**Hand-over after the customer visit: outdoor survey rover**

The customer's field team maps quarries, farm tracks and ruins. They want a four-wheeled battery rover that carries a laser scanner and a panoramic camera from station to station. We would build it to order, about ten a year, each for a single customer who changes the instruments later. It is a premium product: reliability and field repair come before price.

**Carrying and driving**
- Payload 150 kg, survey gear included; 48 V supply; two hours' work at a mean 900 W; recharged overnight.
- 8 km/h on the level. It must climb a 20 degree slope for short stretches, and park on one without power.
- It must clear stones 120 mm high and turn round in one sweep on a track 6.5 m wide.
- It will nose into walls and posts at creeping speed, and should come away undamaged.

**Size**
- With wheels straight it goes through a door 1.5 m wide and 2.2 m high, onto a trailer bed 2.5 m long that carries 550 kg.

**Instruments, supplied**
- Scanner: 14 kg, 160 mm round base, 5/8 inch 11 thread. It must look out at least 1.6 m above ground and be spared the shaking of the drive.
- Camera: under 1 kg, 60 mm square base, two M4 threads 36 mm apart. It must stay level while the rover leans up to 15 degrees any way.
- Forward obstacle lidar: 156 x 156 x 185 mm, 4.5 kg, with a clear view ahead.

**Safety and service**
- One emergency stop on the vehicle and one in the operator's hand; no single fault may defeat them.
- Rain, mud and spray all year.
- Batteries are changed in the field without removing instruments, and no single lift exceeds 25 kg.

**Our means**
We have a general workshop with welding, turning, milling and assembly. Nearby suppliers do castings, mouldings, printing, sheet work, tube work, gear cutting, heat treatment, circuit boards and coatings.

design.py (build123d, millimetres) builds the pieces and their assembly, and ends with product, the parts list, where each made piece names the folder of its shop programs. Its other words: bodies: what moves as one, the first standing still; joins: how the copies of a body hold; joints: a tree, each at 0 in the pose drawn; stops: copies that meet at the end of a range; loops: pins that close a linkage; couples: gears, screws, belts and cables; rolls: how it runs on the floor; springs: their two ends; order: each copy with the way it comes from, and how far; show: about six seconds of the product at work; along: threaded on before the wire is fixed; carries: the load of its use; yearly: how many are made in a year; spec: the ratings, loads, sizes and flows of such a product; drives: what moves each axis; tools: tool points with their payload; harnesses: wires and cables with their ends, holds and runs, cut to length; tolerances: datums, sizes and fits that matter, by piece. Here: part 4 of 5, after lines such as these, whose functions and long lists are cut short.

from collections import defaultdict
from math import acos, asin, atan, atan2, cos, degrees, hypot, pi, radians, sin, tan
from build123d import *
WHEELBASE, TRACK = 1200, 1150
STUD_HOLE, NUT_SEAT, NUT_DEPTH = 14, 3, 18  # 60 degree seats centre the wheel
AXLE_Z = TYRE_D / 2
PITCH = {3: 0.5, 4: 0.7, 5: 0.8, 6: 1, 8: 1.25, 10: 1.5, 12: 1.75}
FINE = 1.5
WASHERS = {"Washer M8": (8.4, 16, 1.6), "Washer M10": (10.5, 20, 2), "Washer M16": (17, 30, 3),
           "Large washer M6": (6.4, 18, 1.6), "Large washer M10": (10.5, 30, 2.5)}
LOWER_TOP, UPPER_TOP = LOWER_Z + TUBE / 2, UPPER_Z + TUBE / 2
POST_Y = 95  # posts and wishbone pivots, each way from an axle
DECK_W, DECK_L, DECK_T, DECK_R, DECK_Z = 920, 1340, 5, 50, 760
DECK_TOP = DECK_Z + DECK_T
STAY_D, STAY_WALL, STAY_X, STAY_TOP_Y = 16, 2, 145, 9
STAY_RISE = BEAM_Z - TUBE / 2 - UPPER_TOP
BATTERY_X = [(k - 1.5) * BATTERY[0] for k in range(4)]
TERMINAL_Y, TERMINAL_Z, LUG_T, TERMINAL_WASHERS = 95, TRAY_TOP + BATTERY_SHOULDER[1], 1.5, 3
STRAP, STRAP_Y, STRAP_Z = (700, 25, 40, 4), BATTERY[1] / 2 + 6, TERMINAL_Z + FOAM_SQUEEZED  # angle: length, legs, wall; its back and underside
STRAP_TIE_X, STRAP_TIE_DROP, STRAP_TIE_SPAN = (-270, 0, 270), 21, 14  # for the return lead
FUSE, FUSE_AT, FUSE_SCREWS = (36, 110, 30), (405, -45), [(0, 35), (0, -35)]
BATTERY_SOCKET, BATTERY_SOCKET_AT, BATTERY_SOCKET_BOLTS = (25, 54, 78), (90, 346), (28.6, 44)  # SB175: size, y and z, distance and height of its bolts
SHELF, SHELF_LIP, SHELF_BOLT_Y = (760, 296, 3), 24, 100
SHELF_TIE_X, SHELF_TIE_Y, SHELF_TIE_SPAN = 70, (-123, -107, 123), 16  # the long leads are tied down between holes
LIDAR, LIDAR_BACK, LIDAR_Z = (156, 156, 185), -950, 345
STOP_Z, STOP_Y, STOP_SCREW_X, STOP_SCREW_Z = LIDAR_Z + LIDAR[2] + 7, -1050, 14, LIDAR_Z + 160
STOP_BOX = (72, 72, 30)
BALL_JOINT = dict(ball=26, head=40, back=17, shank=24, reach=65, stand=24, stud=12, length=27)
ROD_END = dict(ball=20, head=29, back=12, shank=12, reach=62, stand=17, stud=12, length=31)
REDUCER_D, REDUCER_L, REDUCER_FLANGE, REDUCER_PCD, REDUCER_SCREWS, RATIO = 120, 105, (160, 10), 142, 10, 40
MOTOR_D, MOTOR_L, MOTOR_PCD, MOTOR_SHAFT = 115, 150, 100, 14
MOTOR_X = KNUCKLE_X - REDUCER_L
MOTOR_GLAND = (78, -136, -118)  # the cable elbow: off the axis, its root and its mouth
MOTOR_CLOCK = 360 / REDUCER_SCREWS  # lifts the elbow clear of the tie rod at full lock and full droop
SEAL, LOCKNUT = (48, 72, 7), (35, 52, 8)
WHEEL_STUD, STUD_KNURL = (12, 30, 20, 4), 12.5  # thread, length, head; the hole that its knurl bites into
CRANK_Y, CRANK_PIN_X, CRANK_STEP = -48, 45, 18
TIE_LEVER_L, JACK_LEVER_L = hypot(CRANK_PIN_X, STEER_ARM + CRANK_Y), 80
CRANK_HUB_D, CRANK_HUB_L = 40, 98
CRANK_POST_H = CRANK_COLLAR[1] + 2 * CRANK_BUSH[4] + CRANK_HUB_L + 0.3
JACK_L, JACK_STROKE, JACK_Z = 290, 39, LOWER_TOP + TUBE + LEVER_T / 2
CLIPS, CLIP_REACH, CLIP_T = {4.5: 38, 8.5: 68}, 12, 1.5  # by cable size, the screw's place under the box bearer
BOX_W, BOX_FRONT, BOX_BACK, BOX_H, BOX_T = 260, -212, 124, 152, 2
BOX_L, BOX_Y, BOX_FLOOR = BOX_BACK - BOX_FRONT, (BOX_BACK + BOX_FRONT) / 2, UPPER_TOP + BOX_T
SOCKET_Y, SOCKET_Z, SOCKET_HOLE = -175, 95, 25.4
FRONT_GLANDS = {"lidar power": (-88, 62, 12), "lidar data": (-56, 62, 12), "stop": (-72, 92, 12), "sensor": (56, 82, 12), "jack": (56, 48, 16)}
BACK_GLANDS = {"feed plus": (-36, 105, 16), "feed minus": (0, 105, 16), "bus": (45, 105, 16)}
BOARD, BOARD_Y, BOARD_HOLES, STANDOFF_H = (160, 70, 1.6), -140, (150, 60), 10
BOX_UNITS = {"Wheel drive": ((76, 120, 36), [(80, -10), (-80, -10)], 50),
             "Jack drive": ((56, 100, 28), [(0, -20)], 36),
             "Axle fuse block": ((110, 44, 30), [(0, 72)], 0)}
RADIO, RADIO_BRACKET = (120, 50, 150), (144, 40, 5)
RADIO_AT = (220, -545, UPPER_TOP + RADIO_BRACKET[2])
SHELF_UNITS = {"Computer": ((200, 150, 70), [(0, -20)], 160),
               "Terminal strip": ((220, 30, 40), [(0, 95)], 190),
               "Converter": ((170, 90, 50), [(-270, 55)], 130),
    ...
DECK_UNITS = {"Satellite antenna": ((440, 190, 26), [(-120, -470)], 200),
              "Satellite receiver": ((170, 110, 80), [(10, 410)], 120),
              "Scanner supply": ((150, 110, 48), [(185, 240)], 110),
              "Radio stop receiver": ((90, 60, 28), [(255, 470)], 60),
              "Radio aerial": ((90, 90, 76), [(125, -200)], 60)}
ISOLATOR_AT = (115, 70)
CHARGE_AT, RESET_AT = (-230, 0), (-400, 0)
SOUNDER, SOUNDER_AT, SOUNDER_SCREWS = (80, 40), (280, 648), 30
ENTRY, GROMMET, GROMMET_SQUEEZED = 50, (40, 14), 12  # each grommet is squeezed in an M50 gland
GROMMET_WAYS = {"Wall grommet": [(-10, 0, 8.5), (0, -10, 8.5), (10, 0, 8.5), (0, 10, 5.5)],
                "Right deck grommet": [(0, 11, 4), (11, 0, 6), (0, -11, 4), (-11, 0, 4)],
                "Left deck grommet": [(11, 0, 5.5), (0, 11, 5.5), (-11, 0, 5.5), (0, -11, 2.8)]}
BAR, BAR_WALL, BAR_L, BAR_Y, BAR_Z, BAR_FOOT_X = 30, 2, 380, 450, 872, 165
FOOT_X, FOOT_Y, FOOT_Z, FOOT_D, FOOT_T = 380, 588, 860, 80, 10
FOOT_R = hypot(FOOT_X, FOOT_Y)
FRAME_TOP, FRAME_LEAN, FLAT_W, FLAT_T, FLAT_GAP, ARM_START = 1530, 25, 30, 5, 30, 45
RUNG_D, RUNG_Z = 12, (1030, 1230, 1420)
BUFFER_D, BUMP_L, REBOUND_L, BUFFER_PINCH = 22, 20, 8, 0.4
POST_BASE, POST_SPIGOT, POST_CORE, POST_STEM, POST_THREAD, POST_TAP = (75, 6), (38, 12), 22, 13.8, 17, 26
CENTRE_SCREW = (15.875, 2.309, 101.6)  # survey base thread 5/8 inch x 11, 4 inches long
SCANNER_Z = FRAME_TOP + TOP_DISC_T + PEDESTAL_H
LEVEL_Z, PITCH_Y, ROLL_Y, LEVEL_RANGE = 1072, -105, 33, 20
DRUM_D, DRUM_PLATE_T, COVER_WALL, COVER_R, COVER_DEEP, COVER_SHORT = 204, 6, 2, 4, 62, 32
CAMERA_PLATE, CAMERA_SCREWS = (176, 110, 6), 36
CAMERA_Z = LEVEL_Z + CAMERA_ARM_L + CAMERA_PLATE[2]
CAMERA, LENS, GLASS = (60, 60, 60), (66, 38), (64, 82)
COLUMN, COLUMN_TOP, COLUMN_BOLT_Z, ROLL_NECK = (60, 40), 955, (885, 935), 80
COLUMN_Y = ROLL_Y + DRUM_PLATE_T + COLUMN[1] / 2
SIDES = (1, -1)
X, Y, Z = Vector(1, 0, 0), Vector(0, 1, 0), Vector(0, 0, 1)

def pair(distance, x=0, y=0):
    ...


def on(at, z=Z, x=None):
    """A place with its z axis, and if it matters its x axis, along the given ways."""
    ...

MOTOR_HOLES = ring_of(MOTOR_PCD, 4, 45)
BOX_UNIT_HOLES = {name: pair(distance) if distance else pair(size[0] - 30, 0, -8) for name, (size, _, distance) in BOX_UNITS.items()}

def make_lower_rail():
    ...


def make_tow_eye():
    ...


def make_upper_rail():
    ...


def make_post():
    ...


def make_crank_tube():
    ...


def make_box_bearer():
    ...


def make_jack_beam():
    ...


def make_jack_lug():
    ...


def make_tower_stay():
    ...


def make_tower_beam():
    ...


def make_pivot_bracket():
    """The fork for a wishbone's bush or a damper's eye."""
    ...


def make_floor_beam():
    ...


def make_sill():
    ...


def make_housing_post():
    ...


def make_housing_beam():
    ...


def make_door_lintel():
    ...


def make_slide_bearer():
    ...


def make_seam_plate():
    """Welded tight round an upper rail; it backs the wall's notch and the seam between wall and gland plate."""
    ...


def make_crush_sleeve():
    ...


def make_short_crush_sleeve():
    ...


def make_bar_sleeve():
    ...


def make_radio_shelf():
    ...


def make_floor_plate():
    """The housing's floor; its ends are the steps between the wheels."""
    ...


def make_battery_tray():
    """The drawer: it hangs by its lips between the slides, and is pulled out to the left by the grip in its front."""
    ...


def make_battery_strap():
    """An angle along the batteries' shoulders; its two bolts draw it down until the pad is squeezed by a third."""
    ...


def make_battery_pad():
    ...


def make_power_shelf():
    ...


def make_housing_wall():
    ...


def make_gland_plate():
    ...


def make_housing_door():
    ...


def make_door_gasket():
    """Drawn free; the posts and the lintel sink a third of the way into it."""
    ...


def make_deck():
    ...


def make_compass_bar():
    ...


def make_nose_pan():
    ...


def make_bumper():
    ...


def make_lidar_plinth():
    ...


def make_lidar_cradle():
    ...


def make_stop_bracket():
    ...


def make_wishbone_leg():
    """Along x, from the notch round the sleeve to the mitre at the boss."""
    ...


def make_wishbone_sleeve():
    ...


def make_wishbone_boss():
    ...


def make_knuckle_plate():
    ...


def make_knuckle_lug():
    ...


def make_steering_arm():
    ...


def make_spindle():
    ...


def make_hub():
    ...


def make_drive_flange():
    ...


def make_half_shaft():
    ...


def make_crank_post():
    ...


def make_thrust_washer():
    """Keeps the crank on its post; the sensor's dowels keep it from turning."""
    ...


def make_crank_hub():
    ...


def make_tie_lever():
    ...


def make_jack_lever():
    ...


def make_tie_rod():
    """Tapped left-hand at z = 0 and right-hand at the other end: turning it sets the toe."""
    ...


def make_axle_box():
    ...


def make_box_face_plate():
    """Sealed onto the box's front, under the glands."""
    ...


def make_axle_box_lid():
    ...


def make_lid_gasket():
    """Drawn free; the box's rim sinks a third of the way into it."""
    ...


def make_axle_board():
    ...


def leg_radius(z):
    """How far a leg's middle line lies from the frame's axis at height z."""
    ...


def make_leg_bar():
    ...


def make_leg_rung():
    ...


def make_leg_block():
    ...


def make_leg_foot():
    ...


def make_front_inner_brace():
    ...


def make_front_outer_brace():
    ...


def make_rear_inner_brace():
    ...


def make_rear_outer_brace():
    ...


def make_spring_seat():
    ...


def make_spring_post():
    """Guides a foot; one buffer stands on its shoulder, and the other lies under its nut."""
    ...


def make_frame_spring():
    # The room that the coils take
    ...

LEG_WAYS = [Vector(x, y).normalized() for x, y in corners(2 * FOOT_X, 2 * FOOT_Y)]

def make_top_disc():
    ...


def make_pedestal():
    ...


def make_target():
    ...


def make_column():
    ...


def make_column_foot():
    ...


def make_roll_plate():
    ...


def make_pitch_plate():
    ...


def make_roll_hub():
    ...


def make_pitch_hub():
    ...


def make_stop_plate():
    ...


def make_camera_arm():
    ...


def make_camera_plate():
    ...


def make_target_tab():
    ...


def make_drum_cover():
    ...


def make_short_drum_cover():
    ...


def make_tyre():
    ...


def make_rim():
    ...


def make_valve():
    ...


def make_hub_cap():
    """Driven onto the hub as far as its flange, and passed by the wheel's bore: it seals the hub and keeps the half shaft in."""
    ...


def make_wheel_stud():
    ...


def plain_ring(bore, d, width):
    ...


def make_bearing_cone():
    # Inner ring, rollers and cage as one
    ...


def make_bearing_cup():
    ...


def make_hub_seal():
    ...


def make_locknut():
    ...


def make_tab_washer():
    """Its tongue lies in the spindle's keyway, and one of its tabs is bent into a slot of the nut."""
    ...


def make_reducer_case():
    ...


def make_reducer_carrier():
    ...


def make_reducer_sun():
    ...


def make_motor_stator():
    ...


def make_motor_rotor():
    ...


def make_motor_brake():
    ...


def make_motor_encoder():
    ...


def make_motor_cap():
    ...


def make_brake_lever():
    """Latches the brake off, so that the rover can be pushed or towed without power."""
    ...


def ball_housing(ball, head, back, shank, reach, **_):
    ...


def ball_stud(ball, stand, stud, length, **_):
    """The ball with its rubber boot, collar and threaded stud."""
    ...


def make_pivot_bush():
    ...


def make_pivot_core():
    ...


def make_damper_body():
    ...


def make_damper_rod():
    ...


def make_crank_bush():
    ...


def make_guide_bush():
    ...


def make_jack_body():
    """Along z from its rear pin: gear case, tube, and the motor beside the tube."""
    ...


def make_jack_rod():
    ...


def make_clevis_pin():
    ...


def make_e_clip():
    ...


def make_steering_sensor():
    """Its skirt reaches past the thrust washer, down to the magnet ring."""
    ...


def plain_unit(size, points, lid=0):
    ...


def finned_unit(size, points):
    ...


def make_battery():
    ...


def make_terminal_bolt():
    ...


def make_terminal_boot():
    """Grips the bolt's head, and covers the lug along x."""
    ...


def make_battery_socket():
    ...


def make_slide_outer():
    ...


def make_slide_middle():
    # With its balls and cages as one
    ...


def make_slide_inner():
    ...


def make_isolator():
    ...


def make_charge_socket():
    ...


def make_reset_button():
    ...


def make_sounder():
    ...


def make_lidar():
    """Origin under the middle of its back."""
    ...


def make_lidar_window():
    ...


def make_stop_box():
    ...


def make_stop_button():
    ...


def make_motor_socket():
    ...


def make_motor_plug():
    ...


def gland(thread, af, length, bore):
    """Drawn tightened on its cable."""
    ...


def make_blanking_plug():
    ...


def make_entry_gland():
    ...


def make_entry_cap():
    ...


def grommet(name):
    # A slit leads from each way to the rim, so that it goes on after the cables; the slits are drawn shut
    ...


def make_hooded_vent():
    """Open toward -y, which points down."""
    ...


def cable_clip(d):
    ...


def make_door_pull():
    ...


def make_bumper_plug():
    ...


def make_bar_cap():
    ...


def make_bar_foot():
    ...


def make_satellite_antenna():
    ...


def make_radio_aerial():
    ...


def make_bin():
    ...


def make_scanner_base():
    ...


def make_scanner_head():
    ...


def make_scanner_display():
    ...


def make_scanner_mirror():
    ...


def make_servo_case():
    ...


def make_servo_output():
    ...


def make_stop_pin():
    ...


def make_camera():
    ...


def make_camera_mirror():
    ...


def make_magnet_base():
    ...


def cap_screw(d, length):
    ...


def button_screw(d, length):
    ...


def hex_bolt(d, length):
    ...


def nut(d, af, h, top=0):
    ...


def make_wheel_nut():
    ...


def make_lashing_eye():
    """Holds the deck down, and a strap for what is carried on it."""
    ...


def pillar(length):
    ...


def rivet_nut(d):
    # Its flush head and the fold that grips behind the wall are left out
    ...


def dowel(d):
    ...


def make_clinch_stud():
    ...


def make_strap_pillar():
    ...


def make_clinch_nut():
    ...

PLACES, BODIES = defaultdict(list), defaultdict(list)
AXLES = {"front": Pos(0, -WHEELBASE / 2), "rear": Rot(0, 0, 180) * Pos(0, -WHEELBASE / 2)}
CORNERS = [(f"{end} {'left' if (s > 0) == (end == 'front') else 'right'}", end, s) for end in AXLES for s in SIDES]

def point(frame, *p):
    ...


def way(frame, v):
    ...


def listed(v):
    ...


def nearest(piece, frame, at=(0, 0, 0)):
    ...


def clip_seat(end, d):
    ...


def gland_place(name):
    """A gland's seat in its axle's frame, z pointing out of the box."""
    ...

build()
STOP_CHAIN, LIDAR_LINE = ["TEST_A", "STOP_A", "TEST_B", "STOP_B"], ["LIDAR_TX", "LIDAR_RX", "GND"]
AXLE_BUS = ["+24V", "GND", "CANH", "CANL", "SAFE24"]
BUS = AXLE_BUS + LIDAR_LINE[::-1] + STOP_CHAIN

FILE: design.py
BOARD_PORTS = {"J1": ((20, 24), BUS),
               "J2": ((60, -8), ["SAFE24", "BRAKE1", "+5V", "GND", "A1+", "A1-", "B1+", "B1-", "GND"]),
               "J3": ((-60, -8), ["SAFE24", "BRAKE2", "+5V", "GND", "A2+", "A2-", "B2+", "B2-", "GND"]),
               "J4": ((54, 24), ["PWM1", "DIR1", "ENABLE", "GND"]),
               "J5": ((-54, 24), ["PWM2", "DIR2", "ENABLE", "GND"]),
               "J6": ((-14, 24), ["PWM3", "DIR3", "ENABLE", "GND"]),
               "J7": ((38, -26), ["+5V", "GND", "ANGLE"]),
               "J8": ((-20, -26), STOP_CHAIN),
               "J9": ((-54, -26), ["V24", "GND"]),
               "J10": ((-38, -26), LIDAR_LINE)}
CORE_COLOURS = ["brown", "white", "green", "yellow", "grey", "pink", "blue", "red", "black", "violet", "orange", "white-blue"]
HARNESSES = []
# Free lengths from each end or hold to the next
FREE = {"drive supply": [120], "drive command": [115], "socket power": [175], "socket signals": [110], "motor cable": [455],
        "jack drive supply": [80], "jack command": [110], "jack cable": [210, 325, 205], "steering encoder cable": [100, 385, 160],
        "Front feed plus": [105, 295, 370], "Front feed minus": [105, 295, 440], "Front bus": [315, 295, 330], "Lidar power": [90, 150],
        "Lidar data": [80, 190], "Stop button": [120, 230], "Rear feed plus": [105, 295, 430], "Rear feed minus": [105, 295, 480],
        "Rear bus": [315, 295, 120], "Battery link 1": [150], "Battery link 2": [150], "Battery link 3": [150], "Battery plus": [245],
        "Fuse to socket": [215], "Battery minus": [325, 273, 273, 420], "Drawer lead": [280], "Fuse to isolator": [380], "Isolator return": [285],
        "Contactor feed": [185], "Contactor link": [130], "Contactor to distribution": [200, 145, 205], "Main return": [500, 145, 350],
        "Converter plus": [305, 145, 335], "Charge plus": [385, 145, 345], "Charge minus": [230], "Converter minus": [120], "Converter output": [165],
        "Computer cable": [155], "Safety relay cable": [195], "Safety contact cable": [245], "Contactor coil 1": [175], "Contactor coil 2": [145],
        "Reset cable": [370, 145, 465], "Radio cable": [180, 390], "Sounder cable": [290, 450, 230], "Radio stop cable": [215, 460],
        "Scanner supply cable": [245, 160], "Scanner network cable": [220, 140], "Receiver cable": [225, 285], "Aerial cable": [265, 230],
        "Antenna cable": [955], "Compass cable": [210, 505], "Roll cable": [245, 195, 270], "Pitch cable": [500], "Camera cable": [235, 165, 610],
        "Scanner cable": [625, 270, 220, 230, 120, 380]}


def lead(on_copy, by, at, out=Z, row=None, frame=Pos(), **words):
    row = row or (Y if abs(out.X) > 0.9 else X)
    return {"on": on_copy, "by": by, "at": listed(point(frame, at)), "out": listed(way(frame, out)), "row": listed(way(frame, row)), **words}


def through(by, frame, at, along):
    return {"by": by, "at": listed(point(frame, at)), "along": listed(way(frame, along))}


def tie(to, at, along, frame=Pos()):
    return {"tie": to, "at": listed(point(frame, at)), "along": listed(way(frame, along))}


def grommet_hold(piece, k, number=1):
    x, y, _ = GROMMET_WAYS[piece][k]
    return through(f"{piece}-{number}", PLACES[piece][number - 1], (x, y, GROMMET_SQUEEZED / 2), Z) | {"after": f"{piece}-{number}"}


def harness(name, after, a, b, via, wires=(), cable=None, cover=None):
    """One run from end a to end b by holds and points, of single wires (net, size and colour, amps) or of one cable."""
    family = " ".join(w for w in name.split() if w not in ("Front", "Rear", "left", "right"))
    lengths, holds = iter(FREE.get(name) or FREE.get(family, ())), {}
    run = ["a", next(lengths, 0)]
    for item in via:
        if isinstance(item, dict):
            holds[f"h{len(holds) + 1}"] = item
            run += [f"h{len(holds)}", next(lengths, 0)]
        else:
            run.append(listed(item))
    content = {"cables": [cable | {"from": "a", "to": "b"}]} if cable else {"wires": [[net, f"a.{k}", f"b.{k}", *rest] for k, (net, *rest) in enumerate(wires, 1)]}
    HARNESSES.append({"name": name, "after": after, "ends": {"a": a, "b": b}, "holds": holds,
                      "runs": [{"via": run + ["b"], **({"cover": cover} if cover else {})}], **content})


def cores(kind, d, nets, *amps, first_b=1):
    return {"kind": kind, "d": d, "cores": [[net, str(k + 1), str(k + first_b), CORE_COLOURS[k], amps[k] if k < len(amps) else 0.05] for k, net in enumerate(nets)]}


def supply(size, amps, nets=("+48V", "0V")):
    return [(net, f"{size} mm2 silicone {colour}", amps) for net, colour in zip(nets, ("red", "black"))]


def shelf_end(piece, x, y=0, by="ferrule", number=1, **words):
    size, places, _ = SHELF_UNITS[piece]
    return lead(f"{piece}-{number}", by, (x, y, UPPER_TOP + SHELF[2] + size[2]), frame=Pos(*places[number - 1]), **words)


def deck_end(piece, by, at, out, **words):
    return lead(f"{piece}-1", by, at, out, frame=PLACES[piece][0], **words)


def bridge(name, after, a, b, rise, **content):
    """A run that arches between two ends that both point up."""
    harness(name, after, a, b, [(Vector(*a["at"]) + Vector(*b["at"])) / 2 + Z * rise], **content)


def wire_axle(end):
    axle, title, t = AXLES[end], end.title(), -1 if end == "front" else 1
    on_bench, in_place = nearest("Axle board", axle), "@rear left damper"
    at = lambda *p: point(axle, *p)
    port = lambda ref: {"board": on_bench, "ref": ref, "keyed": "numbered sleeve", "fitted_in_place": ref in ("J1", "J7", "J8", "J9", "J10")}
    signals = lambda ref: [(net, f"AWG22 {colour}", 0.5) for net, colour in zip(BOARD_PORTS[ref][1], CORE_COLOURS)]

    def unit(piece, x, y, by="ferrule", **words):
        return lead(nearest(piece, axle, (x, y, BOX_FLOOR)), by, (x, y, BOX_FLOOR + BOX_UNITS[piece][0][2]), frame=axle, **words)

    def gland_hold(name):
        seat = axle * gland_place(name)
        return through(nearest(f"Gland M{(FRONT_GLANDS | BACK_GLANDS)[name][2]}", seat), seat, (0, 0, 8), Z)

    def clip_hold(d):
        seat = clip_seat(end, d)
        return through(nearest(f"Cable clip {d}", seat), seat, (CLIP_REACH, 0, d / 2 + CLIP_T), Y)

    wall_hold = lambda k: grommet_hold("Wall grommet", k, 1 + list(AXLES).index(end))
    for (corner, _, s), k in zip([c for c in CORNERS if c[1] == end], (1, 2)):
        name, plug_at = corner.capitalize(), Vector(s * BOX_W / 2, SOCKET_Y, UPPER_TOP + SOCKET_Z)
        socket = nearest("Motor socket", axle, plug_at)
        motor = (f"M{k}+", f"M{k}-")
        bridge(f"{name} drive supply", on_bench, unit("Axle fuse block", s * 40, 76, pitch=8), unit("Wheel drive", s * 92, 34, pitch=8), 45, wires=supply(6, 25))
        harness(f"{name} drive command", on_bench, port(f"J{3 + k}"), unit("Wheel drive", s * 54, -52, "JST XH 4", keyed="numbered sleeve"), [at(s * 54, -85, 578)], signals(f"J{3 + k}"))
        harness(f"{name} socket power", on_bench, unit("Wheel drive", s * 95, -55, pitch=8),
                lead(socket, "solder", plug_at + (-s * 16, 0, 5), X * -s, frame=axle, pitch=7), [at(s * 82, -115, 612)], supply(6, 25, motor))
        harness(f"{name} socket signals", on_bench, port(f"J{1 + k}"), lead(socket, "solder", plug_at + (-s * 16, 0, -5), X * -s, frame=axle, pitch=2),
                [at(s * 70, -162, 580)], signals(f"J{1 + k}"), cover="twisted")
        hybrid = cores("2x6 + 9x0.34 black hybrid robot cable, signals in screened twisted pairs", 14, [*motor, *BOARD_PORTS[f"J{1 + k}"][1]], 25, 25, 0.5, 0.5)
        for n, core in enumerate(hybrid["cores"]):
            core[3] += " 6 mm2" if n < 2 else " 0.34 mm2"  # the last core is the screen's drain wire
        mouth = Vector(s * (MOTOR_X + MOTOR_GLAND[2]), 0, AXLE_Z) - Y.rotate(Axis.X, -MOTOR_CLOCK) * MOTOR_GLAND[0]
        harness(f"{name} motor cable", in_place,
                lead(socket, "Deutsch 11", plug_at + X * s * 80, X * s, frame=axle, amps=46, mm2=6, drawn=nearest("Motor plug", axle, plug_at)),
                lead(nearest("Wheel motor stator", axle, mouth), "lead", mouth, X * s, frame=axle),
                [at(s * 320, -170, 585), at(s * 405, -135, 490), at(s * 375, -95, 405)], cable=hybrid)
    bridge(f"{title} jack drive supply", on_bench, unit("Axle fuse block", 0, 58, pitch=6), unit("Jack drive", 0, 14, pitch=6), 32, wires=supply(2.5, 10))
    harness(f"{title} jack command", on_bench, port("J6"), unit("Jack drive", -14, -52, "JST XH 4", keyed="numbered sleeve"), [at(-14, -85, 572)], signals("J6"))
    harness(f"{title} jack cable", in_place, unit("Jack drive", 14, -55, pitch=6),
            lead(nearest("Steering jack", axle), "lead", (JACK_LEVER_L, CRANK_Y + JACK_L - 190, JACK_Z + 58), -Y, frame=axle),
            [at(35, -105, 590), gland_hold("jack"), at(62, -285, 500), at(75, -215, 450), clip_hold(8.5)],
            cable=cores("2x2.5 grey flexible cable", 8.5, ["JACK+", "JACK-"], 10, 10))
    harness(f"{title} steering encoder cable", in_place, port("J7"),
            lead(nearest("Steering encoder", axle), "lead", (35, CRANK_Y, LOWER_TOP + CRANK_POST_H + 8), X, frame=axle),
            [gland_hold("sensor"), at(30, -300, 520), at(30, -230, 445), clip_hold(4.5), at(55, CRANK_Y, 440), at(72, CRANK_Y, 400)],
            cable=cores("3x0.25 blue cable", 4.5, BOARD_PORTS["J7"][1]))
    for k, (name, net, colour) in enumerate((("feed plus", "+48V", "red"), ("feed minus", "0V", "black"))):
        harness(f"{title} {name}", in_place, unit("Axle fuse block", 22 * k - 22, 72), shelf_end("Distribution block", 35 - 60 * k, 12 * t),
                [gland_hold(name), wall_hold(k), (-60, t * 100, 640), (-190 - 50 * k, t * 40 - 45, 655)],
                cable={"kind": f"1x16 {colour} double-insulated silicone cable", "d": 8.5, "cores": [[net, "1", "1", colour, 60]]})
    harness(f"{title} bus", in_place, port("J1"), shelf_end("Terminal strip", 45 - 25 * t, 8 * t, pitch=3.5),
            [at(28, -50, 622), gland_hold("bus"), wall_hold(2)],
            cable=cores("12x0.34 violet twisted-pair cable", 8.5, BUS if end == "front" else AXLE_BUS, 2, 2, 0.05, 0.05, 1))
    if end == "front":
        for name, ref, s, kind in (("lidar power", "J9", -1, "2x0.34 white cable"), ("lidar data", "J10", 1, "3x0.25 white cable")):
            harness(name.capitalize(), in_place, port(ref), lead("Lidar-1", "lead", (s * 54, LIDAR_BACK - 1, LIDAR_Z + LIDAR[2] + 8), Y),
                    [gland_hold(name)], cable=cores(kind, 4.5, BOARD_PORTS[ref][1], *[0.9, 0.9] * (s < 0)))
        harness("Stop button", in_place, port("J8"), lead("Stop button box-1", "lead", (0, STOP_Y + STOP_BOX[1] / 2, STOP_Z + 10), Y),
                [gland_hold("stop")], cable=cores("4x0.25 grey cable", 4.5, BOARD_PORTS["J8"][1]))


def heavy(net, colour="red"):
    return [(net, f"35 mm2 silicone {colour}", 129)]


def wire_drawer():
    after, strap = "@rear battery strap", nearest("Battery strap", Pos(0, -STRAP_Y))
    post = lambda k, y, out: lead(f"Battery-{k + 1}", "ring M6", (BATTERY_X[k], y, TERMINAL_Z), out, Z)
    fuse = lambda y: lead("Main fuse-1", "ferrule", (0, y, FUSE[2]), frame=PLACES["Main fuse"][0])
    socket = PLACES["Battery socket"][0]
    contact = lambda s: lead("Battery socket-1", "ferrule", (0, s * BATTERY_SOCKET[1] / 4, 0), -Z, frame=socket)
    for k in range(3):
        y = TERMINAL_Y * (-1) ** k
        harness(f"Battery link {k + 1}", after, post(k, y, X), post(k + 1, y, -X), [], heavy(f"CELL{12 * (k + 1)}", "black"))
    harness("Battery plus", after, post(3, -TERMINAL_Y, X), fuse(-40), [(385, -90, 430)], heavy("BAT+"), cover="red sleeve")
    harness("Fuse to socket", after, fuse(40), contact(-1), [(395, 20, 375), (385, 50, 330), (410, 70, 305)], heavy("FUSED+"))
    ties = [tie(strap, (x, -STRAP_Y - 6, STRAP_Z - STRAP_TIE_DROP), X) for x in STRAP_TIE_X]
    harness("Battery minus", after, post(0, -TERMINAL_Y, -X), contact(1),
            [(-370, -80, 452), (-410, -105, 440), (-370, -140, 434), *ties, (365, -120, 420), (360, -20, 390), (365, 70, 330), (400, 100, 305)],
            heavy("0V", "black"), cover="sleeve")
    harness("Drawer lead", "@power shelf", lead("Battery socket-1", "SB175", (0, 0, BATTERY_SOCKET[2]), row=Y, frame=socket),
            shelf_end("Auxiliary fuses", 40, 10, row=Y, pitch=24), [(425, 70, 580), (385, 35, 625)], heavy("FUSED+") + heavy("0V", "black"), cover="sleeve")


def wire_power():
    shelf, deck = "@power shelf", "@deck"
    tied = lambda lane, d, aside=0: [tie("Power shelf-1", (s * SHELF_TIE_X, SHELF_TIE_Y[lane] + aside, UPPER_TOP + SHELF[2] + d / 2), X) for s in SIDES]
    switch = lambda y: lead("Battery isolator-1", "ferrule", (ISOLATOR_AT[0], ISOLATOR_AT[1] + y, DECK_Z - 45), -Z)
    harness("Fuse to isolator", deck, shelf_end("Auxiliary fuses", 22, -2), switch(14), [(300, 40, 660), (170, 100, 650)], heavy("FUSED+"))
    harness("Isolator return", deck, shelf_end("Auxiliary fuses", -42, -8), switch(-14), [(245, -5, 640), (150, 20, 655)], heavy("ON+"))
    bridge("Contactor feed", shelf, shelf_end("Auxiliary fuses", -42, -24), shelf_end("Contactor", 20, 14), 70, wires=heavy("ON+"))
    bridge("Contactor link", shelf, shelf_end("Contactor", -20, 14), shelf_end("Contactor", 20, 14, number=2), 48, wires=heavy("LINK+"))
    harness("Contactor to distribution", shelf, shelf_end("Contactor", -20, 14, number=2), shelf_end("Distribution block", 70),
            [(160, -98, 615), *tied(1, 11), (-160, -85, 600)], heavy("+48V"))
    harness("Main return", shelf, shelf_end("Auxiliary fuses", 22, 22), shelf_end("Distribution block", -78, -10),
            [(300, -50, 670), (170, -125, 650), *tied(0, 11), (-200, -122, 530), (-310, -100, 605)], heavy("0V", "black"))
    harness("Converter plus", shelf, shelf_end("Auxiliary fuses", -42, 22), shelf_end("Converter", -50, -32),
            [(265, 60, 590), (180, 118, 530), *tied(2, 5, -6), (-200, 80, 600), (-290, 35, 610)], [("AUX+", "2.5 mm2 silicone red", 9)])
    inlet = lambda x: lead("Charge socket-1", "solder", (CHARGE_AT[0] + x, CHARGE_AT[1], DECK_TOP - 20), -Z)
    harness("Charge plus", deck, shelf_end("Auxiliary fuses", -5, -2), inlet(5),
            [(305, 50, 610), (190, 124, 530), *tied(2, 6), (-200, 70, 620)], [("CHARGE+", "6 mm2 silicone red", 20)])
    harness("Charge minus", deck, shelf_end("Distribution block", -55, 18), inlet(-5), [], [("0V", "6 mm2 silicone black", 20)])
    bridge("Converter minus", shelf, shelf_end("Distribution block", -70, 18), shelf_end("Converter", -70, -32), 40, wires=[("0V", "2.5 mm2 silicone black", 9)])
    bridge("Converter output", shelf, shelf_end("Converter", 60, 32, pitch=6), shelf_end("Terminal strip", -100, pitch=5), 50, wires=supply(2.5, 16, BUS))
    bridge("Computer cable", shelf, shelf_end("Terminal strip", -65, -8, pitch=3.5), shelf_end("Computer", -65, 35, "pluggable 3.81 8"), 65,
           cable=cores("8x0.5 twisted-pair cable", 7.5, [*BUS[:4], *LIDAR_LINE, "STOPPED"], 2.5, 2.5))
    bridge("Safety relay cable", shelf, shelf_end("Terminal strip", 95, 8, pitch=3.5), shelf_end("Safety relay", -30, 26, pitch=5), 55,
           cable=cores("7x0.5 cable", 7, [*BUS[:2], *STOP_CHAIN, "STOPPED"], 0.9, 0.9))
    bridge("Safety contact cable", shelf, shelf_end("Terminal strip", 65, 8, pitch=3.5), shelf_end("Safety relay", -35, 0, pitch=5), 70,
           cable=cores("4x1 cable", 7, ["+24V", "SAFE24", "+24V", "LEVEL24"], 2, 2, 5, 5))
    for k in (1, 2):
        bridge(f"Contactor coil {k}", shelf, shelf_end("Safety relay", 75 - 40 * k, -24, pitch=5), shelf_end("Contactor", 0, -16, number=k, pitch=5), 60,
               cable=cores("4x0.5 cable", 5.5, [f"COIL{k}", "GND", f"MIRROR{k - 1}", f"MIRROR{k}"], 0.3, 0.3))
    harness("Reset cable", deck, shelf_end("Safety relay", 40, 5, pitch=5), lead("Reset button-1", "lead", (*RESET_AT, DECK_TOP - 30), -Z),
            [(235, 60, 625), (170, 128, 535), *tied(2, 6, 6), (-200, 125, 550), (-370, 40, 660)], cable=cores("2x0.5 cable", 5, ["MIRROR2", "RESET"]))


def wire_instruments():
    deck, last = "@deck", "@scanner"
    left, right = (lambda k: grommet_hold("Left deck grommet", k)), (lambda k: grommet_hold("Right deck grommet", k))
    lying = lambda x, y: (x, y, DECK_TOP + 5)
    usb, ethernet = {"kind": "USB cable", "d": 4, "amps": 0.5}, {"kind": "Cat6 cable", "d": 5.5, "amps": 0.3}
    coax = {"kind": "coax", "d": 2.8, "amps": 0.05}
    harness("Radio cable", "@rear left damper", shelf_end("Computer", 70, -35, "RJ45"), lead("Radio-1", "RJ45", Vector(RADIO_AT) + (-30, RADIO[1] / 2, 90), Y),
            [(35, -100, 645), grommet_hold("Wall grommet", 3)], cable=ethernet)
    stay, up_stay = Vector(STAY_X, WHEELBASE / 2 - POST_Y, UPPER_TOP), Vector(0, POST_Y - STAY_TOP_Y, STAY_RISE)
    harness("Sounder cable", deck, shelf_end("Computer", -10, -30, "pluggable 3.81 2"),
            lead("Warning sounder-1", "lead", (SOUNDER_AT[0], SOUNDER_AT[1] - SOUNDER[1] / 2, DECK_Z - 20), -Y),
            [(-10, 40, 665), grommet_hold("Wall grommet", 3, 2), (140, 420, 560),
             tie(nearest("Tower stay", Pos(stay)), stay + up_stay / 2 + X * (STAY_D / 2 + 3), up_stay.normalized()), (225, 550, 695)],
            cable=cores("2x0.75 cable", 5.5, ["SOUNDER", "GND"], 0.13, 0.13))
    harness("Radio stop cable", deck, shelf_end("Safety relay", 25, 26, pitch=5), deck_end("Radio stop receiver", "lead", (25, -30, 10), -Y),
            [left(0), (250, 85, 805), (285, 170, 785)], cable=cores("6x0.25 cable", 5.5, ["+24V", "GND", "STOP_A", "LOOP_A", "STOP_B", "LOOP_B"], 0.1, 0.1))
    harness("Scanner supply cable", deck, shelf_end("Terminal strip", 102, -8, pitch=5), deck_end("Scanner supply", "lead", (55, -55, 20), -Y),
            [(150, 80, 660), left(1)], cable=cores("2x0.75 cable", 5.5, BUS[:2], 4, 4))
    harness("Scanner network cable", deck, shelf_end("Computer", 70, 45, "RJ45"), deck_end("Scanner supply", "RJ45", (25, -55, 22), -Y),
            [(140, 35, 670), left(2)], cable=ethernet)
    harness("Receiver cable", deck, shelf_end("Computer", -25, 45, "USB-A"), deck_end("Satellite receiver", "USB-C", (-60, -55, 30), -Y),
            [right(0), (-100, 200, 800)], cable=usb)
    harness("Aerial cable", deck, shelf_end("Computer", 35, 45, "SMA"), deck_end("Radio aerial", "lead", (0, 45, 6), Y),
            [(130, 20, 655), left(3), lying(165, -70)], cable=coax)
    harness("Antenna cable", deck, deck_end("Satellite antenna", "lead", (-140, 94, 8), Y), deck_end("Satellite receiver", "SMA", (-85, 0, 30), -X),
            [lying(-310, -280), lying(-310, 100), lying(-220, 370)], cable=coax)
    harness("Compass cable", deck, shelf_end("Computer", -85, 15, "USB-A"), lead("Compass-1", "lead", (-BAR - 35, BAR_Y, BAR_Z + BAR / 2 + 7), -X),
            [right(3), (-150, 140, 810), lying(-150, 300), (-135, BAR_Y - 40, 860)], cable=usb)
    servo_bus = lambda amps, **words: cores("4x0.75 twisted-pair robot cable", 6, ["LEVEL24", *BUS[1:4]], amps, amps, **words)
    roll_back = lambda x: lead("Levelling actuator-1", "lead", (x, ROLL_Y + DRUM_PLATE_T + COVER_DEEP, LEVEL_Z), Y)
    column_back = COLUMN_Y + COLUMN[1] / 2
    harness("Roll cable", last, shelf_end("Terminal strip", -35, 8, pitch=3.5), roll_back(8),
            [right(1), (-50, 112, 805), tie("Column-1", (18, column_back + 3.5, 860), Z), (10, 155, 1010)], cable=servo_bus(5))
    # The actuator's M12 socket is wired to CiA 303-1: 2 supply, 3 ground, 4 CAN high, 5 CAN low; pin 1 is kept for a screen.
    harness("Pitch cable", last, roll_back(-8), lead("Levelling actuator-2", "M12 5", (-DRUM_PLATE_T / 2 - COVER_DEEP, PITCH_Y, LEVEL_Z), -X),
            [(-80, 185, LEVEL_Z), (-165, 90, LEVEL_Z), (-160, -50, LEVEL_Z)], cable=servo_bus(2.5, first_b=2))
    harness("Camera cable", last, shelf_end("Computer", 5, 45, "USB-A"), lead("Panoramic camera-1", "USB-C", (0, PITCH_Y + CAMERA[1] / 2, CAMERA_Z + 25), Y),
            [right(2), tie("Column-1", (-18, column_back + 3.5, 850), Z), (-70, 125, 990), (-135, 100, 1100), (-70, 50, 1240)],
            cable=usb | {"kind": "USB flex cable"})
    leg = on((0, 0, 0), Z, LEG_WAYS[0])
    down = Vector(sin(radians(FRAME_LEAN)), 0, -cos(radians(FRAME_LEAN)))
    rungs = [Vector(leg_radius(z), 0, z) for z in RUNG_Z[::-1]]
    outer_bar, bar_y = nearest("Leg bar", leg, (FOOT_R, -FLAT_GAP, FOOT_Z)), -(FLAT_GAP + FLAT_T) / 2
    harness("Scanner cable", last, lead("Scanner base-1", "push-pull 8", (57, 40, SCANNER_Z + 5), -Z), deck_end("Scanner supply", "push-pull 8", (45, 55, 22), Y),
            [(110, 65, 1548), (180, 105, 1535), (215, 135, 1450), (160, 115, 1385), (90, 75, 1445),
             tie(outer_bar, (200, bar_y, FRAME_TOP - FLAT_W - 3.5), X, leg),
             *[tie(nearest("Leg rung", leg, r), r + Y.cross(down) * (RUNG_D / 2 + 3.5), down, leg) for r in rungs],
             tie(outer_bar, Vector(leg_radius(930), bar_y, 930) + Y.cross(down) * (FLAT_W / 2 + 3.5), down, leg), (352, 525, 830), lying(335, 440), lying(270, 370)],
            cable={"kind": "grey scanner power and data cable", "d": 6.5, "amps": 2.7})


for axle_end in AXLES:
    wire_axle(axle_end)
wire_drawer()
wire_power()
wire_instruments()


def copies(piece, shape):
    return [place * shape for place in PLACES[piece]]


if __name__ == "__main__":
    assembly = Compound(children=[
        *copies("Lower rail", make_lower_rail()),  # Lower rail
        *copies("Upper rail", make_upper_rail()),  # Upper rail
        *copies("Post", make_post()),  # Post
        *copies("Crank tube", make_crank_tube()),  # Crank tube
        *copies("Box bearer", make_box_bearer()),  # Box bearer
        *copies("Jack beam", make_jack_beam()),  # Jack beam
        *copies("Tower stay", make_tower_stay()),  # Tower stay
        *copies("Tower beam", make_tower_beam()),  # Tower beam
        *copies("Pivot bracket", make_pivot_bracket()),  # Pivot bracket
        *copies("Sill", make_sill()),  # Sill
        *copies("Radio shelf", make_radio_shelf()),  # Radio shelf
        *copies("Housing post", make_housing_post()),  # Housing post
        *copies("Housing beam", make_housing_beam()),  # Housing beam
        *copies("Door lintel", make_door_lintel()),  # Door lintel
        *copies("Slide bearer", make_slide_bearer()),  # Slide bearer
        *copies("Seam plate", make_seam_plate()),  # Seam plate
        *copies("Nose pan", make_nose_pan()),  # Nose pan
        *copies("Lidar plinth", make_lidar_plinth()),  # Lidar plinth
        *copies("Bumper", make_bumper()),  # Bumper
        *copies("Wishbone leg", make_wishbone_leg()),  # Wishbone leg
        *copies("Wishbone sleeve", make_wishbone_sleeve()),  # Wishbone sleeve
        *copies("Wishbone boss", make_wishbone_boss()),  # Wishbone boss
        *copies("Column", make_column()),  # Column
        *copies("Column foot", make_column_foot()),  # Column foot
        *copies("Target tab", make_target_tab()),  # Target tab
        *copies("Floor beam", make_floor_beam()),  # Floor beam
        *copies("Roll plate", make_roll_plate()),  # Roll plate
        *copies("Jack lug", make_jack_lug()),  # Jack lug
        *copies("Tow eye", make_tow_eye()),  # Tow eye
        *copies("Crank hub", make_crank_hub()),  # Crank hub
        *copies("Tie lever", make_tie_lever()),  # Tie lever
        *copies("Jack lever", make_jack_lever()),  # Jack lever
        *copies("Tie rod", make_tie_rod()),  # Tie rod
        *copies("Knuckle plate", make_knuckle_plate()),  # Knuckle plate
        *copies("Knuckle lug", make_knuckle_lug()),  # Knuckle lug
        *copies("Steering arm", make_steering_arm()),  # Steering arm
        *copies("Crank post", make_crank_post()),  # Crank post
        *copies("Leg bar", make_leg_bar()),  # Leg bar
        *copies("Leg rung", make_leg_rung()),  # Leg rung
        *copies("Leg block", make_leg_block()),  # Leg block
        *copies("Leg foot", make_leg_foot()),  # Leg foot
        *copies("Front inner brace", make_front_inner_brace()),  # Front inner brace
        *copies("Front outer brace", make_front_outer_brace()),  # Front outer brace
        *copies("Rear inner brace", make_rear_inner_brace()),  # Rear inner brace
        *copies("Rear outer brace", make_rear_outer_brace()),  # Rear outer brace
        *copies("Spindle", make_spindle()),  # Spindle
        *copies("Hub", make_hub()),  # Hub
        *copies("Drive flange", make_drive_flange()),  # Drive flange
        *copies("Half shaft", make_half_shaft()),  # Half shaft
        *copies("Thrust washer", make_thrust_washer()),  # Thrust washer
        *copies("Crush sleeve", make_crush_sleeve()),  # Crush sleeve
        *copies("Short crush sleeve", make_short_crush_sleeve()),  # Short crush sleeve
        *copies("Bar sleeve", make_bar_sleeve()),  # Bar sleeve
        *copies("Frame spring", make_frame_spring()),  # Frame spring
        *copies("Battery tray", make_battery_tray()),  # Battery tray
        *copies("Floor plate", make_floor_plate()),  # Floor plate
        *copies("Battery strap", make_battery_strap()),  # Battery strap
        *copies("Power shelf", make_power_shelf()),  # Power shelf
        *copies("Housing wall", make_housing_wall()),  # Housing wall
        *copies("Gland plate", make_gland_plate()),  # Gland plate
        *copies("Housing door", make_housing_door()),  # Housing door
        *copies("Deck", make_deck()),  # Deck
        *copies("Lidar cradle", make_lidar_cradle()),  # Lidar cradle
        *copies("Stop bracket", make_stop_bracket()),  # Stop bracket
        *copies("Axle box", make_axle_box()),  # Axle box
        *copies("Axle box lid", make_axle_box_lid()),  # Axle box lid
        *copies("Box face plate", make_box_face_plate()),  # Box face plate
        *copies("Target", make_target()),  # Target
        *copies("Spring post", make_spring_post()),  # Spring post
        *copies("Spring seat", make_spring_seat()),  # Spring seat
        *copies("Top disc", make_top_disc()),  # Top disc
        *copies("Pedestal", make_pedestal()),  # Pedestal
        *copies("Pitch plate", make_pitch_plate()),  # Pitch plate
        *copies("Roll hub", make_roll_hub()),  # Roll hub
        *copies("Pitch hub", make_pitch_hub()),  # Pitch hub
        *copies("Stop plate", make_stop_plate()),  # Stop plate
        *copies("Camera arm", make_camera_arm()),  # Camera arm
        *copies("Camera plate", make_camera_plate()),  # Camera plate
        *copies("Compass bar", make_compass_bar()),  # Compass bar
        *copies("Drum cover", make_drum_cover()),  # Drum cover
        *copies("Short drum cover", make_short_drum_cover()),  # Short drum cover
        *copies("Lid gasket", make_lid_gasket()),  # Lid gasket
        *copies("Door gasket", make_door_gasket()),  # Door gasket
        *copies("Battery pad", make_battery_pad()),  # Battery pad
        *copies("Axle board", make_axle_board()),  # Axle board
        *copies("Tyre", make_tyre()),  # Tyre
        *copies("Rim", make_rim()),  # Rim
        *copies("Valve", make_valve()),  # Valve
        *copies("Hub cap", make_hub_cap()),  # Hub cap
        *copies("Wheel stud M12x30", make_wheel_stud()),  # Wheel stud M12x30
        *copies("Wheel nut", make_wheel_nut()),  # Wheel nut
        *copies("Hub bearing cone", make_bearing_cone()),  # Hub bearing cone
        *copies("Hub bearing cup", make_bearing_cup()),  # Hub bearing cup
        *copies("Hub seal", make_hub_seal()),  # Hub seal
        *copies("Hub locknut", make_locknut()),  # Hub locknut
        *copies("Tab washer", make_tab_washer()),  # Tab washer

        *copies("Reducer case", make_reducer_case()),  # Reducer case
        *copies("Reducer carrier", make_reducer_carrier()),  # Reducer carrier
        *copies("Reducer sun", make_reducer_sun()),  # Reducer sun
        *copies("Wheel motor stator", make_motor_stator()),  # Wheel motor stator
        *copies("Wheel motor rotor", make_motor_rotor()),  # Wheel motor rotor
        *copies("Wheel brake", make_motor_brake()),  # Wheel brake
        *copies("Wheel encoder", make_motor_encoder()),  # Wheel encoder
        *copies("Wheel motor cap", make_motor_cap()),  # Wheel motor cap
        *copies("Brake release lever", make_brake_lever()),  # Brake release lever
        *copies("Motor tie bolt M6x160", cap_screw(6, MOTOR_L + 10)),  # Motor tie bolt M6x160
        *copies("Ball joint", ball_housing(**BALL_JOINT)),  # Ball joint
        *copies("Ball joint stud", ball_stud(**BALL_JOINT)),  # Ball joint stud
        *copies("Rod end", ball_housing(**ROD_END)),  # Rod end
        *copies("Rod end stud", ball_stud(**ROD_END)),  # Rod end stud
        *copies("Left-hand rod end", ball_housing(**ROD_END)),  # Left-hand rod end
        *copies("Left-hand rod end stud", ball_stud(**ROD_END)),  # Left-hand rod end stud
        *copies("Pivot bush", make_pivot_bush()),  # Pivot bush
        *copies("Pivot bush core", make_pivot_core()),  # Pivot bush core
        *copies("Spring damper", make_damper_body()),  # Spring damper
        *copies("Spring damper rod", make_damper_rod()),  # Spring damper rod
        *copies("Crank bush", make_crank_bush()),  # Crank bush
        *copies("Guide bush", make_guide_bush()),  # Guide bush
        *copies("Bump buffer", plain_ring(POST_STEM - BUFFER_PINCH, BUFFER_D, BUMP_L)),  # Bump buffer
        *copies("Rebound buffer", plain_ring(POST_STEM - BUFFER_PINCH, BUFFER_D, REBOUND_L)),  # Rebound buffer
        *copies("Sensor magnet", plain_ring(CRANK_HUB_D + 0.1, 48, 4)),  # Sensor magnet
        *copies("Steering encoder", make_steering_sensor()),  # Steering encoder
        *copies("Steering jack", make_jack_body()),  # Steering jack
        *copies("Steering jack rod", make_jack_rod()),  # Steering jack rod
        *copies("Clevis pin", make_clevis_pin()),  # Clevis pin
        *copies("E-clip", make_e_clip()),  # E-clip
        *copies("Battery", make_battery()),  # Battery
        *copies("Terminal bolt", make_terminal_bolt()),  # Terminal bolt
        *copies("Terminal boot", make_terminal_boot()),  # Terminal boot
        *copies("Battery socket", make_battery_socket()),  # Battery socket
        *copies("Slide outer member", make_slide_outer()),  # Slide outer member
        *copies("Slide middle member", make_slide_middle()),  # Slide middle member
        *copies("Slide inner member", make_slide_inner()),  # Slide inner member
        *copies("Battery isolator", make_isolator()),  # Battery isolator
        *copies("Computer", finned_unit(SHELF_UNITS["Computer"][0], pair(SHELF_UNITS["Computer"][2]))),  # Computer
        *copies("Converter", finned_unit(SHELF_UNITS["Converter"][0], pair(SHELF_UNITS["Converter"][2]))),  # Converter
        *copies("Terminal strip", plain_unit(SHELF_UNITS["Terminal strip"][0], pair(SHELF_UNITS["Terminal strip"][2]))),  # Terminal strip
        *copies("Safety relay", plain_unit(SHELF_UNITS["Safety relay"][0], pair(SHELF_UNITS["Safety relay"][2]))),  # Safety relay
        *copies("Main fuse", plain_unit(FUSE, FUSE_SCREWS)),  # Main fuse
        *copies("Auxiliary fuses", plain_unit(SHELF_UNITS["Auxiliary fuses"][0], pair(SHELF_UNITS["Auxiliary fuses"][2]))),  # Auxiliary fuses
        *copies("Contactor", plain_unit(SHELF_UNITS["Contactor"][0], pair(SHELF_UNITS["Contactor"][2]))),  # Contactor
        *copies("Distribution block", plain_unit(SHELF_UNITS["Distribution block"][0], pair(SHELF_UNITS["Distribution block"][2]))),  # Distribution block
        *copies("Wheel drive", finned_unit(BOX_UNITS["Wheel drive"][0], BOX_UNIT_HOLES["Wheel drive"])),  # Wheel drive
        *copies("Jack drive", finned_unit(BOX_UNITS["Jack drive"][0], BOX_UNIT_HOLES["Jack drive"])),  # Jack drive
        *copies("Axle fuse block", plain_unit(BOX_UNITS["Axle fuse block"][0], BOX_UNIT_HOLES["Axle fuse block"])),  # Axle fuse block
        *copies("Satellite receiver", plain_unit(DECK_UNITS["Satellite receiver"][0], pair(DECK_UNITS["Satellite receiver"][2]), 14)),  # Satellite receiver
        *copies("Scanner supply", plain_unit(DECK_UNITS["Scanner supply"][0], pair(DECK_UNITS["Scanner supply"][2]), 8)),  # Scanner supply
        *copies("Radio stop receiver", plain_unit(DECK_UNITS["Radio stop receiver"][0], pair(DECK_UNITS["Radio stop receiver"][2]), 8)),  # Radio stop receiver
        *copies("Radio", plain_unit(RADIO, pair(RADIO[0] / 2))),  # Radio
        *copies("Satellite antenna", make_satellite_antenna()),  # Satellite antenna
        *copies("Radio aerial", make_radio_aerial()),  # Radio aerial
        *copies("Compass", plain_unit((70, 30, 14), pair(CAMERA_SCREWS))),  # Compass
        *copies("Bar foot", make_bar_foot()),  # Bar foot
        *copies("Bar cap", make_bar_cap()),  # Bar cap
        *copies("Bin", make_bin()),  # Bin
        *copies("Lidar", make_lidar()),  # Lidar
        *copies("Lidar window", make_lidar_window()),  # Lidar window
        *copies("Stop button box", make_stop_box()),  # Stop button box
        *copies("Emergency stop button", make_stop_button()),  # Emergency stop button
        *copies("Motor socket", make_motor_socket()),  # Motor socket
        *copies("Motor plug", make_motor_plug()),  # Motor plug
        *copies("Gland M12", gland(12, 15, 22, 4.6)),  # Gland M12
        *copies("Gland M16", gland(16, 19, 25, 8.6)),  # Gland M16
        *copies("Blanking plug", make_blanking_plug()),  # Blanking plug
        *copies("Gland nut M12", nut(12, 15, 4)),  # Gland nut M12
        *copies("Gland nut M16", nut(16, 19, 4)),  # Gland nut M16
        *copies("Gland nut M25", nut(25, 30, 4)),  # Gland nut M25
        *copies("Gland nut M50", nut(ENTRY, 60, 5)),  # Gland nut M50
        *copies("Entry gland", make_entry_gland()),  # Entry gland
        *copies("Entry cap", make_entry_cap()),  # Entry cap
        *copies("Hooded vent", make_hooded_vent()),  # Hooded vent
        *copies("Right deck grommet", grommet("Right deck grommet")),  # Right deck grommet
        *copies("Left deck grommet", grommet("Left deck grommet")),  # Left deck grommet
        *copies("Wall grommet", grommet("Wall grommet")),  # Wall grommet
        *copies("Cable clip 4.5", cable_clip(4.5)),  # Cable clip 4.5
        *copies("Cable clip 8.5", cable_clip(8.5)),  # Cable clip 8.5
        *copies("Charge socket", make_charge_socket()),  # Charge socket
        *copies("Reset button", make_reset_button()),  # Reset button
        *copies("Warning sounder", make_sounder()),  # Warning sounder
        *copies("Door pull", make_door_pull()),  # Door pull
        *copies("Bumper plug", make_bumper_plug()),  # Bumper plug
        *copies("Scanner base", make_scanner_base()),  # Scanner base
        *copies("Scanner head", make_scanner_head()),  # Scanner head
        *copies("Scanner mirror", make_scanner_mirror()),  # Scanner mirror
        *copies("Scanner display", make_scanner_display()),  # Scanner display
        *copies("Centre screw", hex_bolt(CENTRE_SCREW[0], CENTRE_SCREW[2])),  # Centre screw
        *copies("Levelling actuator", make_servo_case()),  # Levelling actuator
        *copies("Levelling actuator output", make_servo_output()),  # Levelling actuator output
        *copies("Buffer pin", make_stop_pin()),  # Buffer pin
        *copies("Panoramic camera", make_camera()),  # Panoramic camera
        *copies("Camera window", plain_ring(GLASS[0] - 5, *GLASS)),  # Camera window
        *copies("Camera mirror", make_camera_mirror()),  # Camera mirror
        *copies("Magnet base", make_magnet_base()),  # Magnet base
        *copies("Thin nut M10", nut(10, 16, 5)),  # Thin nut M10
        *copies("Thin nut M12", nut(12, 18, 6)),  # Thin nut M12
        *copies("Left-hand thin nut M12", nut(12, 18, 6)),  # Left-hand thin nut M12
        *copies("Thin nut M24x1.5", nut(24, 36, 12)),  # Thin nut M24x1.5
        *copies("Rivet nut M5", rivet_nut(5)),  # Rivet nut M5
        *copies("Rivet nut M6", rivet_nut(6)),  # Rivet nut M6
        *copies("Rivet nut M8", rivet_nut(8)),  # Rivet nut M8
        *copies("Hex pillar 30", pillar(30)),  # Hex pillar 30
        *copies("Hex pillar 60", pillar(60)),  # Hex pillar 60
        *copies("Strap pillar", make_strap_pillar()),  # Strap pillar
        *copies("Clinch stud M6", make_clinch_stud()),  # Clinch stud M6
        *copies("Washer M8", plain_ring(*WASHERS["Washer M8"])),  # Washer M8
        *copies("Washer M10", plain_ring(*WASHERS["Washer M10"])),  # Washer M10
        *copies("Washer M16", plain_ring(*WASHERS["Washer M16"])),  # Washer M16
        *copies("Large washer M6", plain_ring(*WASHERS["Large washer M6"])),  # Large washer M6
        *copies("Large washer M10", plain_ring(*WASHERS["Large washer M10"])),  # Large washer M10
        *copies("Clinch nut M4", make_clinch_nut()),  # Clinch nut M4
        *copies("Standoff", plain_ring(3, 4.2, STANDOFF_H)),  # Standoff
        *copies("Dowel 4x16", dowel(4)),  # Dowel 4x16
        *copies("Dowel 5x16", dowel(5)),  # Dowel 5x16
        *copies("Bolt M6x16", hex_bolt(6, 16)),  # Bolt M6x16
        *copies("Bolt M6x20", hex_bolt(6, 20)),  # Bolt M6x20
        *copies("Bolt M6x30, nylon patch", hex_bolt(6, 30)),  # Bolt M6x30, nylon patch
        *copies("Bolt M6x40", hex_bolt(6, 40)),  # Bolt M6x40
        *copies("Bolt M8x25", hex_bolt(8, 25)),  # Bolt M8x25
        *copies("Bolt M8x40, thread lock", hex_bolt(8, 40)),  # Bolt M8x40, thread lock
        *copies("Bolt M8x60", hex_bolt(8, 60)),  # Bolt M8x60
        *copies("Bolt M10x35, nylon patch", hex_bolt(10, 35)),  # Bolt M10x35, nylon patch
        *copies("Bolt M10x60", hex_bolt(10, 60)),  # Bolt M10x60
        *copies("Bolt M12x65", hex_bolt(12, 65)),  # Bolt M12x65
        *copies("Button screw M4x8, nylon patch", button_screw(4, 8)),  # Button screw M4x8, nylon patch
        *copies("Button screw M4x10, nylon patch", button_screw(4, 10)),  # Button screw M4x10, nylon patch
        *copies("Button screw M4x12, nylon patch", button_screw(4, 12)),  # Button screw M4x12, nylon patch
        *copies("Button screw M5x16, nylon patch", button_screw(5, 16)),  # Button screw M5x16, nylon patch
        *copies("Button screw M5x20, thread lock", button_screw(5, 20)),  # Button screw M5x20, thread lock
        *copies("Button screw M6x10, nylon patch", button_screw(6, 10)),  # Button screw M6x10, nylon patch
        *copies("Button screw M6x12, nylon patch", button_screw(6, 12)),  # Button screw M6x12, nylon patch
        *copies("Button screw M6x16, nylon patch", button_screw(6, 16)),  # Button screw M6x16, nylon patch
        *copies("Lashing eye M8x20, nylon patch", make_lashing_eye()),  # Lashing eye M8x20, nylon patch
        *copies("Cap screw M3x6, nylon patch", cap_screw(3, 6)),  # Cap screw M3x6, nylon patch
        *copies("Cap screw M5x16, thread lock", cap_screw(5, 16)),  # Cap screw M5x16, thread lock
        *copies("Cap screw M6x16, nylon patch", cap_screw(6, 16)),  # Cap screw M6x16, nylon patch
        *copies("Cap screw M6x20, thread lock", cap_screw(6, 20)),  # Cap screw M6x20, thread lock
        *copies("Cap screw M8x16, thread lock", cap_screw(8, 16)),  # Cap screw M8x16, thread lock
        *copies("Cap screw M8x20, thread lock", cap_screw(8, 20)),  # Cap screw M8x20, thread lock
        *copies("Cap screw M8x30, thread lock", cap_screw(8, 30)),  # Cap screw M8x30, thread lock
        *copies("Lock nut M6", nut(6, 10, 5.2, 7)),  # Lock nut M6
        *copies("Lock nut M8", nut(8, 13, 6.8, 9.2)),  # Lock nut M8
        *copies("Lock nut M10", nut(10, 16, 8.4, 11.4)),  # Lock nut M10
        *copies("Lock nut M12", nut(12, 18, 10.8, 14.4)),  # Lock nut M12
    ])


# ======================================================================== the product
def bought(name, finish, material, grams, *threads):
    return {"bought": name, "finish": finish, "material": material, "grams": grams, **({"threads": sum(threads, [])} if threads else {})}


def thread(d, start, end, points=((0, 0),), male=False, pitch=None, frame=Pos()):
    return [{"male": male, "d": d, "pitch": pitch or PITCH[d], "from": listed(point(frame, *p, start)), "to": listed(point(frame, *p, end))} for p in points]


def fixing(piece):
    return thread(4, 0, 9, BOX_UNIT_HOLES[piece] if piece in BOX_UNITS else pair((SHELF_UNITS | DECK_UNITS)[piece][2]))


def shank(sizes, pitch):
    return thread(sizes["shank"], sizes["head"] / 2 + 4, sizes["reach"], male=True, pitch=pitch, frame=on((0, 0, 0), -X))


def stud(sizes):
    return thread(sizes["stud"], sizes["stand"] + 6, sizes["stand"] + sizes["length"], male=True)


S235, S355, ALLOY = "mild steel S235", "structural steel S355", "alloy steel 42CrMo4"
BAR_AL, SHEET_AL = "aluminium 6061-T6", "aluminium 5052-H32"
BLACK, GREY = "black paint", "#7d8d90 paint"
MOTOR = "DC motor 48 V 900 W 3000 rpm 2.9 N m, suppressed, IP65, with 24 V spring-applied brake 6 N m, latching hand release and 500-line RS-422 encoder"
REDUCER = "two-stage planetary reducer 120 mm, 40:1, 230 N m"
TAPER = "taper roller bearing 30207, 35 x 72 x 18.25"
DAMPER = ("oleo-pneumatic gas spring damper with end stops, 315 between eyes, 68 stroke; at mid-stroke 1000 N on a 60 mm gas column, "
          "540 N extended, 3400 N closed")
KINGPIN = "booted load-carrying ball joint, shank M24 x 1.5, stud M12 10.9, 15 kN pull-out"
TIE_JOINT = "booted tie rod ball joint, 20 ball, collar stud M12 10.9, shank M12"
JACK = "electric linear actuator 48 V 400 W 3500 N, self-locking 16 x 4 screw, 80 stroke, with limit switches and end stops"
SERVO = "strain wave servo actuator size 17, 100:1, 24 V 60 W, 24 N m, with absolute encoder and CAN drive"
LASER = "terrestrial 3D laser scanner 24 V 65 W, with head and mirror motors and encoders"
LIDAR_2D = "2D lidar, 180 degree fan, 24 V 20 W"
PANORAMA = "catadioptric panoramic camera, USB, 5 V 2.5 W"
STOP = "emergency stop station, two normally closed contacts, 24 V 3 A"
DRAWER_SLIDE = "telescopic ball slide 76 x 19 x 864, full extension, 200 kg a pair, with end stops, lock-in and lock-out"
HYBRID = "shell 20, two 46 A and nine signal contacts, IP67"
MADE = [
    (S235, BLACK, ["Lower rail", "Upper rail", "Post", "Crank tube", "Box bearer", "Jack beam", "Tower stay", "Tower beam", "Pivot bracket", "Sill",
        "Radio shelf", "Housing post", "Housing beam", "Nose pan", "Lidar plinth", "Wishbone leg", "Wishbone sleeve", "Wishbone boss",
        "Column", "Column foot", "Target tab", "Crush sleeve", "Door lintel", "Slide bearer", "Seam plate", "Battery strap"]),
    (S355, BLACK, ["Floor beam", "Roll plate", "Jack lug", "Crank hub", "Tie lever", "Jack lever", "Tie rod", "Knuckle plate", "Knuckle lug",
        "Steering arm", "Tow eye", "Bumper"]),
    (ALLOY, BLACK, ["Crank post"]),
    (S235, GREY, ["Leg bar", "Leg rung", "Leg block", "Leg foot", "Front inner brace", "Front outer brace", "Rear inner brace", "Rear outer brace",
        "Short crush sleeve"]),
    (ALLOY, "blackened steel", ["Spindle", "Hub", "Drive flange", "Half shaft"]),
    ("stainless steel 304", "stainless steel", ["Thrust washer", "Spring post", "Stop plate"]),
    ("spring steel", "zinc steel", ["Frame spring"]),
    (SHEET_AL, "aluminium", ["Battery tray", "Floor plate", "Power shelf", "Housing wall", "Gland plate", "Housing door", "Deck", "Lidar cradle",
        "Stop bracket"]),
    (SHEET_AL, "#d5d6cc paint", ["Axle box", "Axle box lid", "Box face plate"]),
    (SHEET_AL, "white paint", ["Target"]),
    (BAR_AL, "aluminium", ["Spring seat", "Top disc", "Pedestal"]),
    (BAR_AL, BLACK, ["Pitch plate", "Roll hub", "Pitch hub", "Camera arm"]),
    (BAR_AL, "#4f9c9c paint", ["Camera plate"]),
    ("aluminium 6063-T6", GREY, ["Compass bar", "Bar sleeve"]),
    ("aluminium 1050-H14", "white paint", ["Drum cover", "Short drum cover"]),
    ("foam", "black rubber", ["Lid gasket", "Door gasket", "Battery pad"]),
    ("FR4", "green plastic", ["Axle board"]),
]
BOUGHT = {
    "Tyre": bought("mud-terrain tyre 195 R15", "black rubber", "rubber", 12000),
    "Rim": bought("eight-spoke steel wheel 15 x 6J, 5 x 139.7", "white paint", "steel", 8000),
    "Valve": bought("snap-in tyre valve", "black rubber", "rubber EPDM", 10),
    "Hub cap": bought("drive-on steel grease cap 100 for a 96 hub", BLACK, "steel", 260),
    "Wheel stud M12x30": bought("knurled press-in wheel stud M12 x 30, 10.9", "zinc steel", "steel", 37, thread(12, -10, -WHEEL_STUD[1], male=True)),
    "Wheel nut": bought("closed wheel nut M12, 60 degree seat", "zinc steel", "steel", 35, thread(12, -NUT_SEAT, NUT_DEPTH)),
    "Hub bearing cone": bought(TAPER, "steel", "steel", 210),
    "Hub bearing cup": bought(TAPER, "steel", "steel", 120),
    "Hub seal": bought("double-lip shaft seal 48 x 72 x 7", "black rubber", "rubber NBR", 25),
    "Hub locknut": bought("bearing nut KM7, M35 x 1.5", "steel", "steel", 60, thread(LOCKNUT[0], 0, LOCKNUT[2], pitch=FINE)),
    "Tab washer": bought("tab washer MB7", "steel", "steel", 10),
    "Reducer case": bought(REDUCER, "aluminium", "steel", 3100, thread(6, -REDUCER_L, 14 - REDUCER_L, MOTOR_HOLES)),
    "Reducer carrier": bought(REDUCER, "steel", "steel", 1500),
    "Reducer sun": bought(REDUCER, "steel", "steel", 180),
    "Wheel motor stator": bought(MOTOR, "#a9aba6 paint", "steel", 4200),
    "Wheel motor rotor": bought(MOTOR, "steel", "steel", 2200),
    "Wheel brake": bought(MOTOR, "blackened steel", "steel", 700),
    "Wheel encoder": bought(MOTOR, "black plastic", "PA6", 40),
    "Wheel motor cap": bought(MOTOR, "dark grey paint", "aluminium", 150),
    "Brake release lever": bought(MOTOR, "blackened steel", "steel", 40),
    "Motor tie bolt M6x160": bought("motor tie bolt M6 x 160, nylon patch", "zinc steel", "steel", 38, thread(6, 14 - MOTOR_L, -MOTOR_L - 10, male=True)),
    "Ball joint": bought(KINGPIN, "zinc steel", "steel", 380, shank(BALL_JOINT, FINE)),
    "Ball joint stud": bought(KINGPIN, "zinc steel", "steel", 120, stud(BALL_JOINT)),
    "Rod end": bought(TIE_JOINT, "zinc steel", "steel", 105, shank(ROD_END, PITCH[12])),
    "Rod end stud": bought(TIE_JOINT, "zinc steel", "steel", 75, stud(ROD_END)),
    "Left-hand rod end": bought(TIE_JOINT + " left-hand", "zinc steel", "steel", 105, shank(ROD_END, PITCH[12])),
    "Left-hand rod end stud": bought(TIE_JOINT + " left-hand", "zinc steel", "steel", 75, stud(ROD_END)),
    "Pivot bush": bought("collared rubber pivot bush with steel core 12 x 26 x 40", "black rubber", "rubber EPDM", 30),
    "Pivot bush core": bought("collared rubber pivot bush with steel core 12 x 26 x 40", "zinc steel", "steel", 43),
    "Spring damper": bought(DAMPER, "#7f8b96 paint", "aluminium", 850),
    "Spring damper rod": bought(DAMPER, "chrome", "steel", 420),
    "Crank bush": bought("flanged sintered bronze bush 25 x 30 x 25", "bronze", "bronze", 45),
    "Guide bush": bought("flanged polymer plain bush 14 x 16 x 10", "dark grey plastic", "acetal (POM)", 1),
    "Bump buffer": bought("high-damping hollow rubber buffer 22 x 20", "grey rubber", "rubber EPDM", 6),
    "Rebound buffer": bought("high-damping hollow rubber buffer 22 x 8", "grey rubber", "rubber EPDM", 2),
    "Sensor magnet": bought("magnetic encoder ring 40 x 48 x 4", "blackened steel", "steel", 15),
    "Steering encoder": bought("absolute off-axis magnetic encoder 5 V 15 mA, IP67", BLACK, "aluminium", 80),
    "Steering jack": bought(JACK, "dark grey paint", "aluminium", 2900),
    "Steering jack rod": bought(JACK, "stainless steel", "stainless steel", 500),
